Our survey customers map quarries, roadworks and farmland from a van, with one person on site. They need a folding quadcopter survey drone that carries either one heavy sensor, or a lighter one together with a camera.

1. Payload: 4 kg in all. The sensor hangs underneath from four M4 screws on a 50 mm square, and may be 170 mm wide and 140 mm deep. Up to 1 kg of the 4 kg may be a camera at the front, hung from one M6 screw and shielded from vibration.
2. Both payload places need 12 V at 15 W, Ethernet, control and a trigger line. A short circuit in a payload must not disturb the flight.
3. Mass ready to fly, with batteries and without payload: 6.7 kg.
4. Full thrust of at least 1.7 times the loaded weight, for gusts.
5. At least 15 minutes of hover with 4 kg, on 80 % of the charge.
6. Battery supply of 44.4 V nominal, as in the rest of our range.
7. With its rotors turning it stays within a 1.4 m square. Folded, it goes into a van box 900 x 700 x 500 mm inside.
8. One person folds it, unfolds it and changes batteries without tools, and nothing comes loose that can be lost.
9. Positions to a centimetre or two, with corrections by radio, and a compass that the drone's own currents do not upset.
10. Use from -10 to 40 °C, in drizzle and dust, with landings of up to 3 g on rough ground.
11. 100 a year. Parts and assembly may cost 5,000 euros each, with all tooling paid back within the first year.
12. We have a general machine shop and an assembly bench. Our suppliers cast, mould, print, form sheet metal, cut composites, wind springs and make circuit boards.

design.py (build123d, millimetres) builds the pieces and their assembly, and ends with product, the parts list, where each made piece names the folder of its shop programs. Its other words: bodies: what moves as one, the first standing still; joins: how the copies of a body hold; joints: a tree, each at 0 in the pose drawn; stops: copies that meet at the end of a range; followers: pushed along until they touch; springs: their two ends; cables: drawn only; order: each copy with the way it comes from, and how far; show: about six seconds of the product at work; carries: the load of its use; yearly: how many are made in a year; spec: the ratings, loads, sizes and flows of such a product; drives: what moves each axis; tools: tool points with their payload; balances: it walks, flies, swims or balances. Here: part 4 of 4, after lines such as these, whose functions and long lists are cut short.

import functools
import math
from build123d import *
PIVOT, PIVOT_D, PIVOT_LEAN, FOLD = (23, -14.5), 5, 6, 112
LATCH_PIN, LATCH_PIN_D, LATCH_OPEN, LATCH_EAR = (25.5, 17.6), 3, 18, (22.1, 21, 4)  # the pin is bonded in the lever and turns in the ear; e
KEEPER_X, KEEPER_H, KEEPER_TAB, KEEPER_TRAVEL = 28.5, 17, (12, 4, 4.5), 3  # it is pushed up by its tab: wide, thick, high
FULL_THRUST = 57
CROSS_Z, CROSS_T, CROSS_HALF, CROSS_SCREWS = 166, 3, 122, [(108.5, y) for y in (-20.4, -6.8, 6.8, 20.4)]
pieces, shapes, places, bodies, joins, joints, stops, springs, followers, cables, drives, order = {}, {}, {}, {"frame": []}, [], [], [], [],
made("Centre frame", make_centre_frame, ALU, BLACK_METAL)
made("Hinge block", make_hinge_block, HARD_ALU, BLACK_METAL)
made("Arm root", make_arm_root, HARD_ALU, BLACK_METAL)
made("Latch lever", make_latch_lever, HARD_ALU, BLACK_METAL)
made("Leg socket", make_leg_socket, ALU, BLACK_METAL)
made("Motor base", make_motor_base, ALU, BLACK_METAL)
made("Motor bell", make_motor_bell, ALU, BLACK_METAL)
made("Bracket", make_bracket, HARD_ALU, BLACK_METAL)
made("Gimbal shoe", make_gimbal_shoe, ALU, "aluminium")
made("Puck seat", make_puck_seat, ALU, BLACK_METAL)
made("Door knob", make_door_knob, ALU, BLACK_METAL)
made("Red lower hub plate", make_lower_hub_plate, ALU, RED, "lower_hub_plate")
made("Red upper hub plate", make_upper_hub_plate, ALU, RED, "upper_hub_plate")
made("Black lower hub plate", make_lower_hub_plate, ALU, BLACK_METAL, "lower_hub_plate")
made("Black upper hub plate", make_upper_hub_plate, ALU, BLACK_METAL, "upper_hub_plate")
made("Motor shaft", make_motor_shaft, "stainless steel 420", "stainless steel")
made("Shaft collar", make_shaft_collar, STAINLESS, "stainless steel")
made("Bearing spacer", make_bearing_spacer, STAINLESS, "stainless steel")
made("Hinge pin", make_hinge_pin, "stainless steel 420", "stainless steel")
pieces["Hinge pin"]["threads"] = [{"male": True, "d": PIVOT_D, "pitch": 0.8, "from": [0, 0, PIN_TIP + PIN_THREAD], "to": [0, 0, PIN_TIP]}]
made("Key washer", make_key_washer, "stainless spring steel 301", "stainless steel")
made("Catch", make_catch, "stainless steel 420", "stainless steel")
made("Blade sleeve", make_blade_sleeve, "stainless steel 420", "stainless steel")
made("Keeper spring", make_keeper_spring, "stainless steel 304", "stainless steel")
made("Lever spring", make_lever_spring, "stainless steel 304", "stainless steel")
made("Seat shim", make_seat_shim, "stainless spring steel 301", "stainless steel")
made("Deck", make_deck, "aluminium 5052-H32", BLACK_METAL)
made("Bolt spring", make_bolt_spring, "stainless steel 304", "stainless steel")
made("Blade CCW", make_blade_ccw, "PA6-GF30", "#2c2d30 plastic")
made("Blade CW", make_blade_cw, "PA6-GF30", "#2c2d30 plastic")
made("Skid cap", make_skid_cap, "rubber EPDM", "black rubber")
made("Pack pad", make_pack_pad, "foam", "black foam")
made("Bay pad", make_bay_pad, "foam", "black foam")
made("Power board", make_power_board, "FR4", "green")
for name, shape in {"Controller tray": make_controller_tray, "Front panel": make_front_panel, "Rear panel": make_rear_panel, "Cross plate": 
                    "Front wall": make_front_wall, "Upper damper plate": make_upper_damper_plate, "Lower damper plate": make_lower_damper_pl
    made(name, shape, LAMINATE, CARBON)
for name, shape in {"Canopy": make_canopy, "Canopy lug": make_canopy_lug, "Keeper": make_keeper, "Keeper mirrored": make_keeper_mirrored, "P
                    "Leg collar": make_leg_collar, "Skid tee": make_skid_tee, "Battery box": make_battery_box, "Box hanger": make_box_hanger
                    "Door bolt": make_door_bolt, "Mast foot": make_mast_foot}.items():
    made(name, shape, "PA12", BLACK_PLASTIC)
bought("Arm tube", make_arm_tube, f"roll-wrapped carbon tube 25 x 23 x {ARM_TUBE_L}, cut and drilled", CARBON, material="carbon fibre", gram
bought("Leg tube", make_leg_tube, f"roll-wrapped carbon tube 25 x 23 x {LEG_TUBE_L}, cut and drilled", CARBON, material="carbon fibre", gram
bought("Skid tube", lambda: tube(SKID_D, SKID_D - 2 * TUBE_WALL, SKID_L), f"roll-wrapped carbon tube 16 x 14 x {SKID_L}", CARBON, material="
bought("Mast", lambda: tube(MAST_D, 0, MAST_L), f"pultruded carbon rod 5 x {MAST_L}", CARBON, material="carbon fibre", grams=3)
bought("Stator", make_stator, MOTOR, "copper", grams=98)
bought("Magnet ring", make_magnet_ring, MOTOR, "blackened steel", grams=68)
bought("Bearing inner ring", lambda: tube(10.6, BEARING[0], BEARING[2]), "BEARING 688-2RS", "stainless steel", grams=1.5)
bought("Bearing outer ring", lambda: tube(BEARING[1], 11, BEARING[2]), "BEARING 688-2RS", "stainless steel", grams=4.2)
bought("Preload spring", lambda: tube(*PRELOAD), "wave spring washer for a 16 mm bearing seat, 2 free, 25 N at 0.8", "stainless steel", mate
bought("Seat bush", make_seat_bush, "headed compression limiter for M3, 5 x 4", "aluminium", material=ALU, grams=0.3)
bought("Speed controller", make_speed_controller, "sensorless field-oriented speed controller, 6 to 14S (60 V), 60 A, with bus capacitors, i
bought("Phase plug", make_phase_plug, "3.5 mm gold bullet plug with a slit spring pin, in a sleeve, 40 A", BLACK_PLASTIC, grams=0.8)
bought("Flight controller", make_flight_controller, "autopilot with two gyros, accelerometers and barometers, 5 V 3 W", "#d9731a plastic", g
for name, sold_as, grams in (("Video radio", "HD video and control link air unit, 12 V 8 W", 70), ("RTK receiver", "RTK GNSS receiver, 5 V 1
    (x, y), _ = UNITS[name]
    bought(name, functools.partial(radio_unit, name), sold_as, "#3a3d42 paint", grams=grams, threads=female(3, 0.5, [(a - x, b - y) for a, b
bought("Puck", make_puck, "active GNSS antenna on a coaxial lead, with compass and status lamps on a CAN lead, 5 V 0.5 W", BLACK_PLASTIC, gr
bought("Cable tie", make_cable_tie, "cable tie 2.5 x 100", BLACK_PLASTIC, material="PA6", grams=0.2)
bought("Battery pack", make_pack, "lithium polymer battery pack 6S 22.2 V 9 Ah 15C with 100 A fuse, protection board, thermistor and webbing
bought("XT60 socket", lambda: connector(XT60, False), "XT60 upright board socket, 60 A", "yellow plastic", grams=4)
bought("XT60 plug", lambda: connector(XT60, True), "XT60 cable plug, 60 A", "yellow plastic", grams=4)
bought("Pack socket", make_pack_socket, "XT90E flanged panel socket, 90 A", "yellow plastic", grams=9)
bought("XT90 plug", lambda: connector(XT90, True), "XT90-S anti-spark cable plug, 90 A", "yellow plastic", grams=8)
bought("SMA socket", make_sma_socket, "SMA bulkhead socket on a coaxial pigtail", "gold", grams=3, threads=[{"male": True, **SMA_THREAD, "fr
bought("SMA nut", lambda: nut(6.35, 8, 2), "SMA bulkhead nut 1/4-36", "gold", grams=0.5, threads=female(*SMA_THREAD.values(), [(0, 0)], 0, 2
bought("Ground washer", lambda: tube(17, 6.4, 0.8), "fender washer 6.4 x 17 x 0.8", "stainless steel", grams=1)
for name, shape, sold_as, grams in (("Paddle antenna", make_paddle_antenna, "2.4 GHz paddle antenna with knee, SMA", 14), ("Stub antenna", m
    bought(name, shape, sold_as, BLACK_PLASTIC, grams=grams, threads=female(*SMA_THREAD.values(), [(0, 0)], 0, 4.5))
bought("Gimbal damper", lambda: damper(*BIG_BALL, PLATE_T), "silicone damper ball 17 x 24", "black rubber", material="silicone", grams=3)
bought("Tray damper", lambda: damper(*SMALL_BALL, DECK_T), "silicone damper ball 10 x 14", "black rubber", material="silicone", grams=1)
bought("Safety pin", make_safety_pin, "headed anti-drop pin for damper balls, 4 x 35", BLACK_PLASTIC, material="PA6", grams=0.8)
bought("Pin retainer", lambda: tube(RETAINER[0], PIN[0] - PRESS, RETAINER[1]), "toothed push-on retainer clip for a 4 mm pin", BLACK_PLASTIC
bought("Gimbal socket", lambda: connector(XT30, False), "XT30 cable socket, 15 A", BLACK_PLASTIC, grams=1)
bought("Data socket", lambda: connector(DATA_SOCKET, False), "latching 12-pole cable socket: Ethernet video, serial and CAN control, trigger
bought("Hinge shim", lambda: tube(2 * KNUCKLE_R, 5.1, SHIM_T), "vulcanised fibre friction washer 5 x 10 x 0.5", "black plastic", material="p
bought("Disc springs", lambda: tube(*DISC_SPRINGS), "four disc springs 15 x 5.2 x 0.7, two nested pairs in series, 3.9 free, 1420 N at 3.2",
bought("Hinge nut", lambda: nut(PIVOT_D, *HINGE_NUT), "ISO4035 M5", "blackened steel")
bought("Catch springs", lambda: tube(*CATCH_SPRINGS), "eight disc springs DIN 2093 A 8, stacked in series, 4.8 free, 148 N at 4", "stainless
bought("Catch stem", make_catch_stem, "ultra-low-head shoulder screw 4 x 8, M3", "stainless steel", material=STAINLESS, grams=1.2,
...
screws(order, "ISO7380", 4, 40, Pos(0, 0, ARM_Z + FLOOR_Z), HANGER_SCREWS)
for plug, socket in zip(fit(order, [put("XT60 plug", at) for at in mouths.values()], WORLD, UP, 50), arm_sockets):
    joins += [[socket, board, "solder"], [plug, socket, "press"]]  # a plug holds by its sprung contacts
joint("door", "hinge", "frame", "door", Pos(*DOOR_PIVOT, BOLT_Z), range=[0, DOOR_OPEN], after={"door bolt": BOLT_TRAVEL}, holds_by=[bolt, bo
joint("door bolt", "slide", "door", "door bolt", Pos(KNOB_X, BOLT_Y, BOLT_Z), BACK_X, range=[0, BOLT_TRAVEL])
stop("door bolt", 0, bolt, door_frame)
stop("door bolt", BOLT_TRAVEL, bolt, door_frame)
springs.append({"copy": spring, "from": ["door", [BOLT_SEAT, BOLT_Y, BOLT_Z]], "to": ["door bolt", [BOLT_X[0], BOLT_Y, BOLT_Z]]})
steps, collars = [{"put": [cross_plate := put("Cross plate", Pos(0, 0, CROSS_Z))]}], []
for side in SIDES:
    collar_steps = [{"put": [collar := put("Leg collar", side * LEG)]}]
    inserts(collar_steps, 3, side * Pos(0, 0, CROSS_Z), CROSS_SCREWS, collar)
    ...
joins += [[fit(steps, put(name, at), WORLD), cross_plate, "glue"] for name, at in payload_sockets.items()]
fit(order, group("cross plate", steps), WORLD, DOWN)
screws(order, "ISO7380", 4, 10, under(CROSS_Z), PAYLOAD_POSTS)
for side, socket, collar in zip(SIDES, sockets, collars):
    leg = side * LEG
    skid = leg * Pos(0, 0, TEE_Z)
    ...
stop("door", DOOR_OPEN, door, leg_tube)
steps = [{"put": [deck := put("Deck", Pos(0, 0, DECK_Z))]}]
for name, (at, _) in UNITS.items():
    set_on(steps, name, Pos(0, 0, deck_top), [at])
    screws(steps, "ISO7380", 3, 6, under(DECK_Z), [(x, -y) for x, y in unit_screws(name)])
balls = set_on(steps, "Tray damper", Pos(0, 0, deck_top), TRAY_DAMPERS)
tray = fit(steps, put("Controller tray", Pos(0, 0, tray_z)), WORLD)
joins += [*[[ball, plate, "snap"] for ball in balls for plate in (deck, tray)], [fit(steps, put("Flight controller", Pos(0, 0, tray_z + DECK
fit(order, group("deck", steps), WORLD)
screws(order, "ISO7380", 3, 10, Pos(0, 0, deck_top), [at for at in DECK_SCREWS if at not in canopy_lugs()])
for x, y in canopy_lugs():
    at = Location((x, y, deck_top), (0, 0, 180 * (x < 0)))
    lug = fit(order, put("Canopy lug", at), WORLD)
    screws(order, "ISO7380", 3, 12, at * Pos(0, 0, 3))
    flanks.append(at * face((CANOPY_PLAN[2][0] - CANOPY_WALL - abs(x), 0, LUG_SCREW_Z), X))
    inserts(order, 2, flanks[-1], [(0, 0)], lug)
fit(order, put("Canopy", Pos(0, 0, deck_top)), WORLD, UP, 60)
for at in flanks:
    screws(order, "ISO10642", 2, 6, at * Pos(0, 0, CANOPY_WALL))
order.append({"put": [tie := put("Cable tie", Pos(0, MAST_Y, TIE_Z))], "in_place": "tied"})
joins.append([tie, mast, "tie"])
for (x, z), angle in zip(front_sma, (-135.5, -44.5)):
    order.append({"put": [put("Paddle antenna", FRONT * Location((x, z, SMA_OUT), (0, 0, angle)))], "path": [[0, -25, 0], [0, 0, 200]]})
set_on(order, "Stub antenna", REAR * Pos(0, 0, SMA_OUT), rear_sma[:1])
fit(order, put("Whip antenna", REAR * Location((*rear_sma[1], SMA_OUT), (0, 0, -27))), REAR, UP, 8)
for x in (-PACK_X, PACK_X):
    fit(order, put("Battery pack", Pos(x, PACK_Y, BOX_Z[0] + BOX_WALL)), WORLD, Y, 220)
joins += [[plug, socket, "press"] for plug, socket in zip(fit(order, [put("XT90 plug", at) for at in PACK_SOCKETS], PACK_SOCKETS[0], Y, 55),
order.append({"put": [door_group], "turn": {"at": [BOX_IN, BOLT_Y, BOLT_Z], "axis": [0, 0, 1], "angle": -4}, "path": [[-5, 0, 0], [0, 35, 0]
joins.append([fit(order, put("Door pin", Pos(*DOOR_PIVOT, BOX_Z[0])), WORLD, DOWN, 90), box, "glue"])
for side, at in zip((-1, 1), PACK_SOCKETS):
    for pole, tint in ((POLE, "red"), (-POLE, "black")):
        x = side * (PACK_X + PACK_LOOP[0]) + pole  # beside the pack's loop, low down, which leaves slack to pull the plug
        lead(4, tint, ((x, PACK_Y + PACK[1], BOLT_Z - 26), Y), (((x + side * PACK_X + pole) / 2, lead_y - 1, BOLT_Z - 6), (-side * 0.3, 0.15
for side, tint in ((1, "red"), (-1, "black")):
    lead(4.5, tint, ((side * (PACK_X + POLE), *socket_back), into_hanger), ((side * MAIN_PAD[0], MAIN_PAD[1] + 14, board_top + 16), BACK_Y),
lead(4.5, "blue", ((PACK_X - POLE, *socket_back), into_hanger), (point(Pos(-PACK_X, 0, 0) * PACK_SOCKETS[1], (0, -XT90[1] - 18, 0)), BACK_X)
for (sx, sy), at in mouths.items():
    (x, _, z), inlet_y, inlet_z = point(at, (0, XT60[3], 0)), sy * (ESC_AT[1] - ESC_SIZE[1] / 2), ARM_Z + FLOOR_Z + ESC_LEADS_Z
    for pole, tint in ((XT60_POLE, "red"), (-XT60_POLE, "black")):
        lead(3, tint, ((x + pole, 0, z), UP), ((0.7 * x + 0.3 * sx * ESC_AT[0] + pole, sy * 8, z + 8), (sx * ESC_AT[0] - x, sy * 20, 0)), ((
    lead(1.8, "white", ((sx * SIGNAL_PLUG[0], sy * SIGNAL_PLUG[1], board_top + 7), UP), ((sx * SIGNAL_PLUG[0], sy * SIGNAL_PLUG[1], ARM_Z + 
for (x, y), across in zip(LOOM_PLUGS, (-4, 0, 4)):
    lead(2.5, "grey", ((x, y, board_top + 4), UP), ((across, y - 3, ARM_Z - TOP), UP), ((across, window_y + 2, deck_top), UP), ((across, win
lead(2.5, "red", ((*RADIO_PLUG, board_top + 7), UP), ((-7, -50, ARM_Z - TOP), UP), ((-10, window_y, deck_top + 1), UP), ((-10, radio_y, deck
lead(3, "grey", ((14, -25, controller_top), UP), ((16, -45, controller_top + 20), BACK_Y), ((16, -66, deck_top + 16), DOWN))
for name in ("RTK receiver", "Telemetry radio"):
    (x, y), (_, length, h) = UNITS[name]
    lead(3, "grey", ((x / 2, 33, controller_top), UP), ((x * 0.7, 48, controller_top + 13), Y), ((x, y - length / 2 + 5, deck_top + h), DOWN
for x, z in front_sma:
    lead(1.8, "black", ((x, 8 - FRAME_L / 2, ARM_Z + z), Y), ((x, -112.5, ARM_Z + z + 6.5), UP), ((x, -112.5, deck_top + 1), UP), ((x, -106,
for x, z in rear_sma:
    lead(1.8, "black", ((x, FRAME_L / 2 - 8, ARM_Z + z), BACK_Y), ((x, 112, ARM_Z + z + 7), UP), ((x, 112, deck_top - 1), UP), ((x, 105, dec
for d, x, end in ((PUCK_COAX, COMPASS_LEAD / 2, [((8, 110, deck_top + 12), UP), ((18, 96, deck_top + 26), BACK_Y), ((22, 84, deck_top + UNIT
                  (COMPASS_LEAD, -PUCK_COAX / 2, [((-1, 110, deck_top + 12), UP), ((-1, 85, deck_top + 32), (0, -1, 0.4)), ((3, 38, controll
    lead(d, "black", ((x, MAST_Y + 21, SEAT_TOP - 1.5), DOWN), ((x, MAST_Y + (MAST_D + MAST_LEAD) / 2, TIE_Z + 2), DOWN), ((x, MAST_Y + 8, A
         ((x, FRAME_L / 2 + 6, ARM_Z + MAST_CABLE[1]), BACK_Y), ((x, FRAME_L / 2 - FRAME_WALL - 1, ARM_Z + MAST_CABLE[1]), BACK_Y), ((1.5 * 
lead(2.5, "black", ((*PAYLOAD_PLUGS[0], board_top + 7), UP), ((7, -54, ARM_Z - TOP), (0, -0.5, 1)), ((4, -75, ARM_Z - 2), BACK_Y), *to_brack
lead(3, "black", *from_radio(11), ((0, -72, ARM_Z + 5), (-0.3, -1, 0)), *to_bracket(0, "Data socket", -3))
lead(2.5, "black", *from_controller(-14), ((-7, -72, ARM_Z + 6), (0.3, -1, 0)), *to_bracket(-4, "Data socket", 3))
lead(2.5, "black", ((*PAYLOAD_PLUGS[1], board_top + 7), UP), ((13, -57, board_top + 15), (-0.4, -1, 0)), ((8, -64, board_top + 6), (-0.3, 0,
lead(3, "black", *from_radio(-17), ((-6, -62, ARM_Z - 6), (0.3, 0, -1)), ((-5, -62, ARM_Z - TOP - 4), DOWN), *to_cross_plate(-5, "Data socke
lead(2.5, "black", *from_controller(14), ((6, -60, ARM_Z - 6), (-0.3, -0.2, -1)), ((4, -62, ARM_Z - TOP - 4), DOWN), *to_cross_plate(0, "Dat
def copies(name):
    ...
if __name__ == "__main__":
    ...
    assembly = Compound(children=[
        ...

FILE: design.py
        *copies("Hinge pin"),  # Hinge pin
        *copies("Disc springs"),  # Disc springs
        *copies("Key washer"),  # Key washer
        *copies("Hinge shim"),  # Hinge shim
        *copies("Hinge nut"),  # Hinge nut
        *copies("Lever spring"),  # Lever spring
        *copies("Latch lever"),  # Latch lever
        *copies("Latch pin"),  # Latch pin
        *copies("Button screw M3x8"),  # Button screw M3x8
        *copies("Lead seal"),  # Lead seal
        *copies("Phase plug"),  # Phase plug
        *copies("Black lower hub plate"),  # Black lower hub plate
        *copies("Blade sleeve"),  # Blade sleeve
        *copies("Blade washer"),  # Blade washer
        *copies("Blade CCW"),  # Blade CCW
        *copies("Wave washer"),  # Wave washer
        *copies("Black upper hub plate"),  # Black upper hub plate
        *copies("Button screw M4x12"),  # Button screw M4x12
        *copies("Keeper mirrored"),  # Keeper mirrored
        *copies("Blade CW"),  # Blade CW
        *copies("Red lower hub plate"),  # Red lower hub plate
        *copies("Red upper hub plate"),  # Red upper hub plate
        *copies("Lower damper plate"),  # Lower damper plate
        *copies("Gimbal shoe"),  # Gimbal shoe
        *copies("Gimbal socket"),  # Gimbal socket
        *copies("Data socket"),  # Data socket
        *copies("Bracket"),  # Bracket
        *copies("Upper damper plate"),  # Upper damper plate
        *copies("Lock nut M3"),  # Lock nut M3
        *copies("Gimbal damper"),  # Gimbal damper
        *copies("Safety pin"),  # Safety pin
        *copies("Pin retainer"),  # Pin retainer
        *copies("Door frame"),  # Door frame
        *copies("Insert M2"),  # Insert M2
        *copies("Door bolt"),  # Door bolt
        *copies("Insert M3"),  # Insert M3
        *copies("Bolt spring"),  # Bolt spring
        *copies("Door"),  # Door
        *copies("Flush screw M2x6"),  # Flush screw M2x6
        *copies("Door knob"),  # Door knob
        *copies("Pack pad"),  # Pack pad
        *copies("Battery box"),  # Battery box
        *copies("Insert M4"),  # Insert M4
        *copies("Stand-off"),  # Stand-off
        *copies("Bay pad"),  # Bay pad
        *copies("Front wall"),  # Front wall
        *copies("Pack socket"),  # Pack socket
        *copies("Power board"),  # Power board
        *copies("XT60 socket"),  # XT60 socket
        *copies("Box hanger"),  # Box hanger
        *copies("Button screw M4x40"),  # Button screw M4x40
        *copies("XT60 plug"),  # XT60 plug
        *copies("Cross plate"),  # Cross plate
        *copies("Leg collar"),  # Leg collar
        *copies("Button screw M4x10"),  # Button screw M4x10
        *copies("Skid tee"),  # Skid tee
        *copies("Skid tube"),  # Skid tube
        *copies("Skid cap"),  # Skid cap
        *copies("Leg tube"),  # Leg tube
        *copies("Dowel 3x28"),  # Dowel 3x28
        *copies("Washer M3"),  # Washer M3
        *copies("Cap screw M3x10"),  # Cap screw M3x10
        *copies("Deck"),  # Deck
        *copies("Video radio"),  # Video radio
        *copies("RTK receiver"),  # RTK receiver
        *copies("Telemetry radio"),  # Telemetry radio
        *copies("Tray damper"),  # Tray damper
        *copies("Controller tray"),  # Controller tray
        *copies("Flight controller"),  # Flight controller
        *copies("Canopy lug"),  # Canopy lug
        *copies("Button screw M3x12"),  # Button screw M3x12
        *copies("Canopy"),  # Canopy
        *copies("Cable tie"),  # Cable tie
        *copies("Paddle antenna"),  # Paddle antenna
        *copies("Stub antenna"),  # Stub antenna
        *copies("Whip antenna"),  # Whip antenna
        *copies("Battery pack"),  # Battery pack
        *copies("XT90 plug"),  # XT90 plug
        *copies("Door pin"),  # Door pin
    ])

FOLDING = [{"move": {name: value for arm in ARMS for name, value in stow[arm].items() if name != f"{arm} rotor"}, "seconds": 0.8},
           {"move": {f"{arm} keeper": KEEPER_TRAVEL for arm in ARMS}, "seconds": 0.2}, {"move": {f"{arm} latch": LATCH_OPEN for arm in ARMS}, "seconds": 0.3},
           {"move": {f"{arm} fold": FOLD for arm in OVER.values()}, "seconds": 1}, {"move": {f"{arm} fold": FOLD for arm in OVER}, "seconds": 1}]

product = {
    "name": "Survey quadcopter",
    "yearly": 100,
    "pieces": pieces,
    "bodies": bodies,
    "joins": joins,
    "joints": joints,
    "stops": stops,
    "springs": springs,
    "followers": followers,
    "drives": drives,
    "tools": [{"on": cross_plate, "at": [0, 0, CROSS_Z], "payload_kg": 4}],
    "carries": [{"on": [cross_plate], "newtons": 40}, {"on": [shoe], "newtons": 10}],  # up to 1 kg of the 4 may be a camera on the bracket
    "balances": True,  # it flies
    "cables": cables,
    "order": order,
    "show": [{"move": {f"{arm} rotor": 2160 + stow[arm][f"{arm} rotor"] for arm in ARMS}, "seconds": 3.5, "steady": True}, *FOLDING],
    "spec": {"grams": 6700, "volts": 44.4, "loads": [{"on": motor_base, "newtons": FULL_THRUST, "way": [0, 0, 1]}]},
}
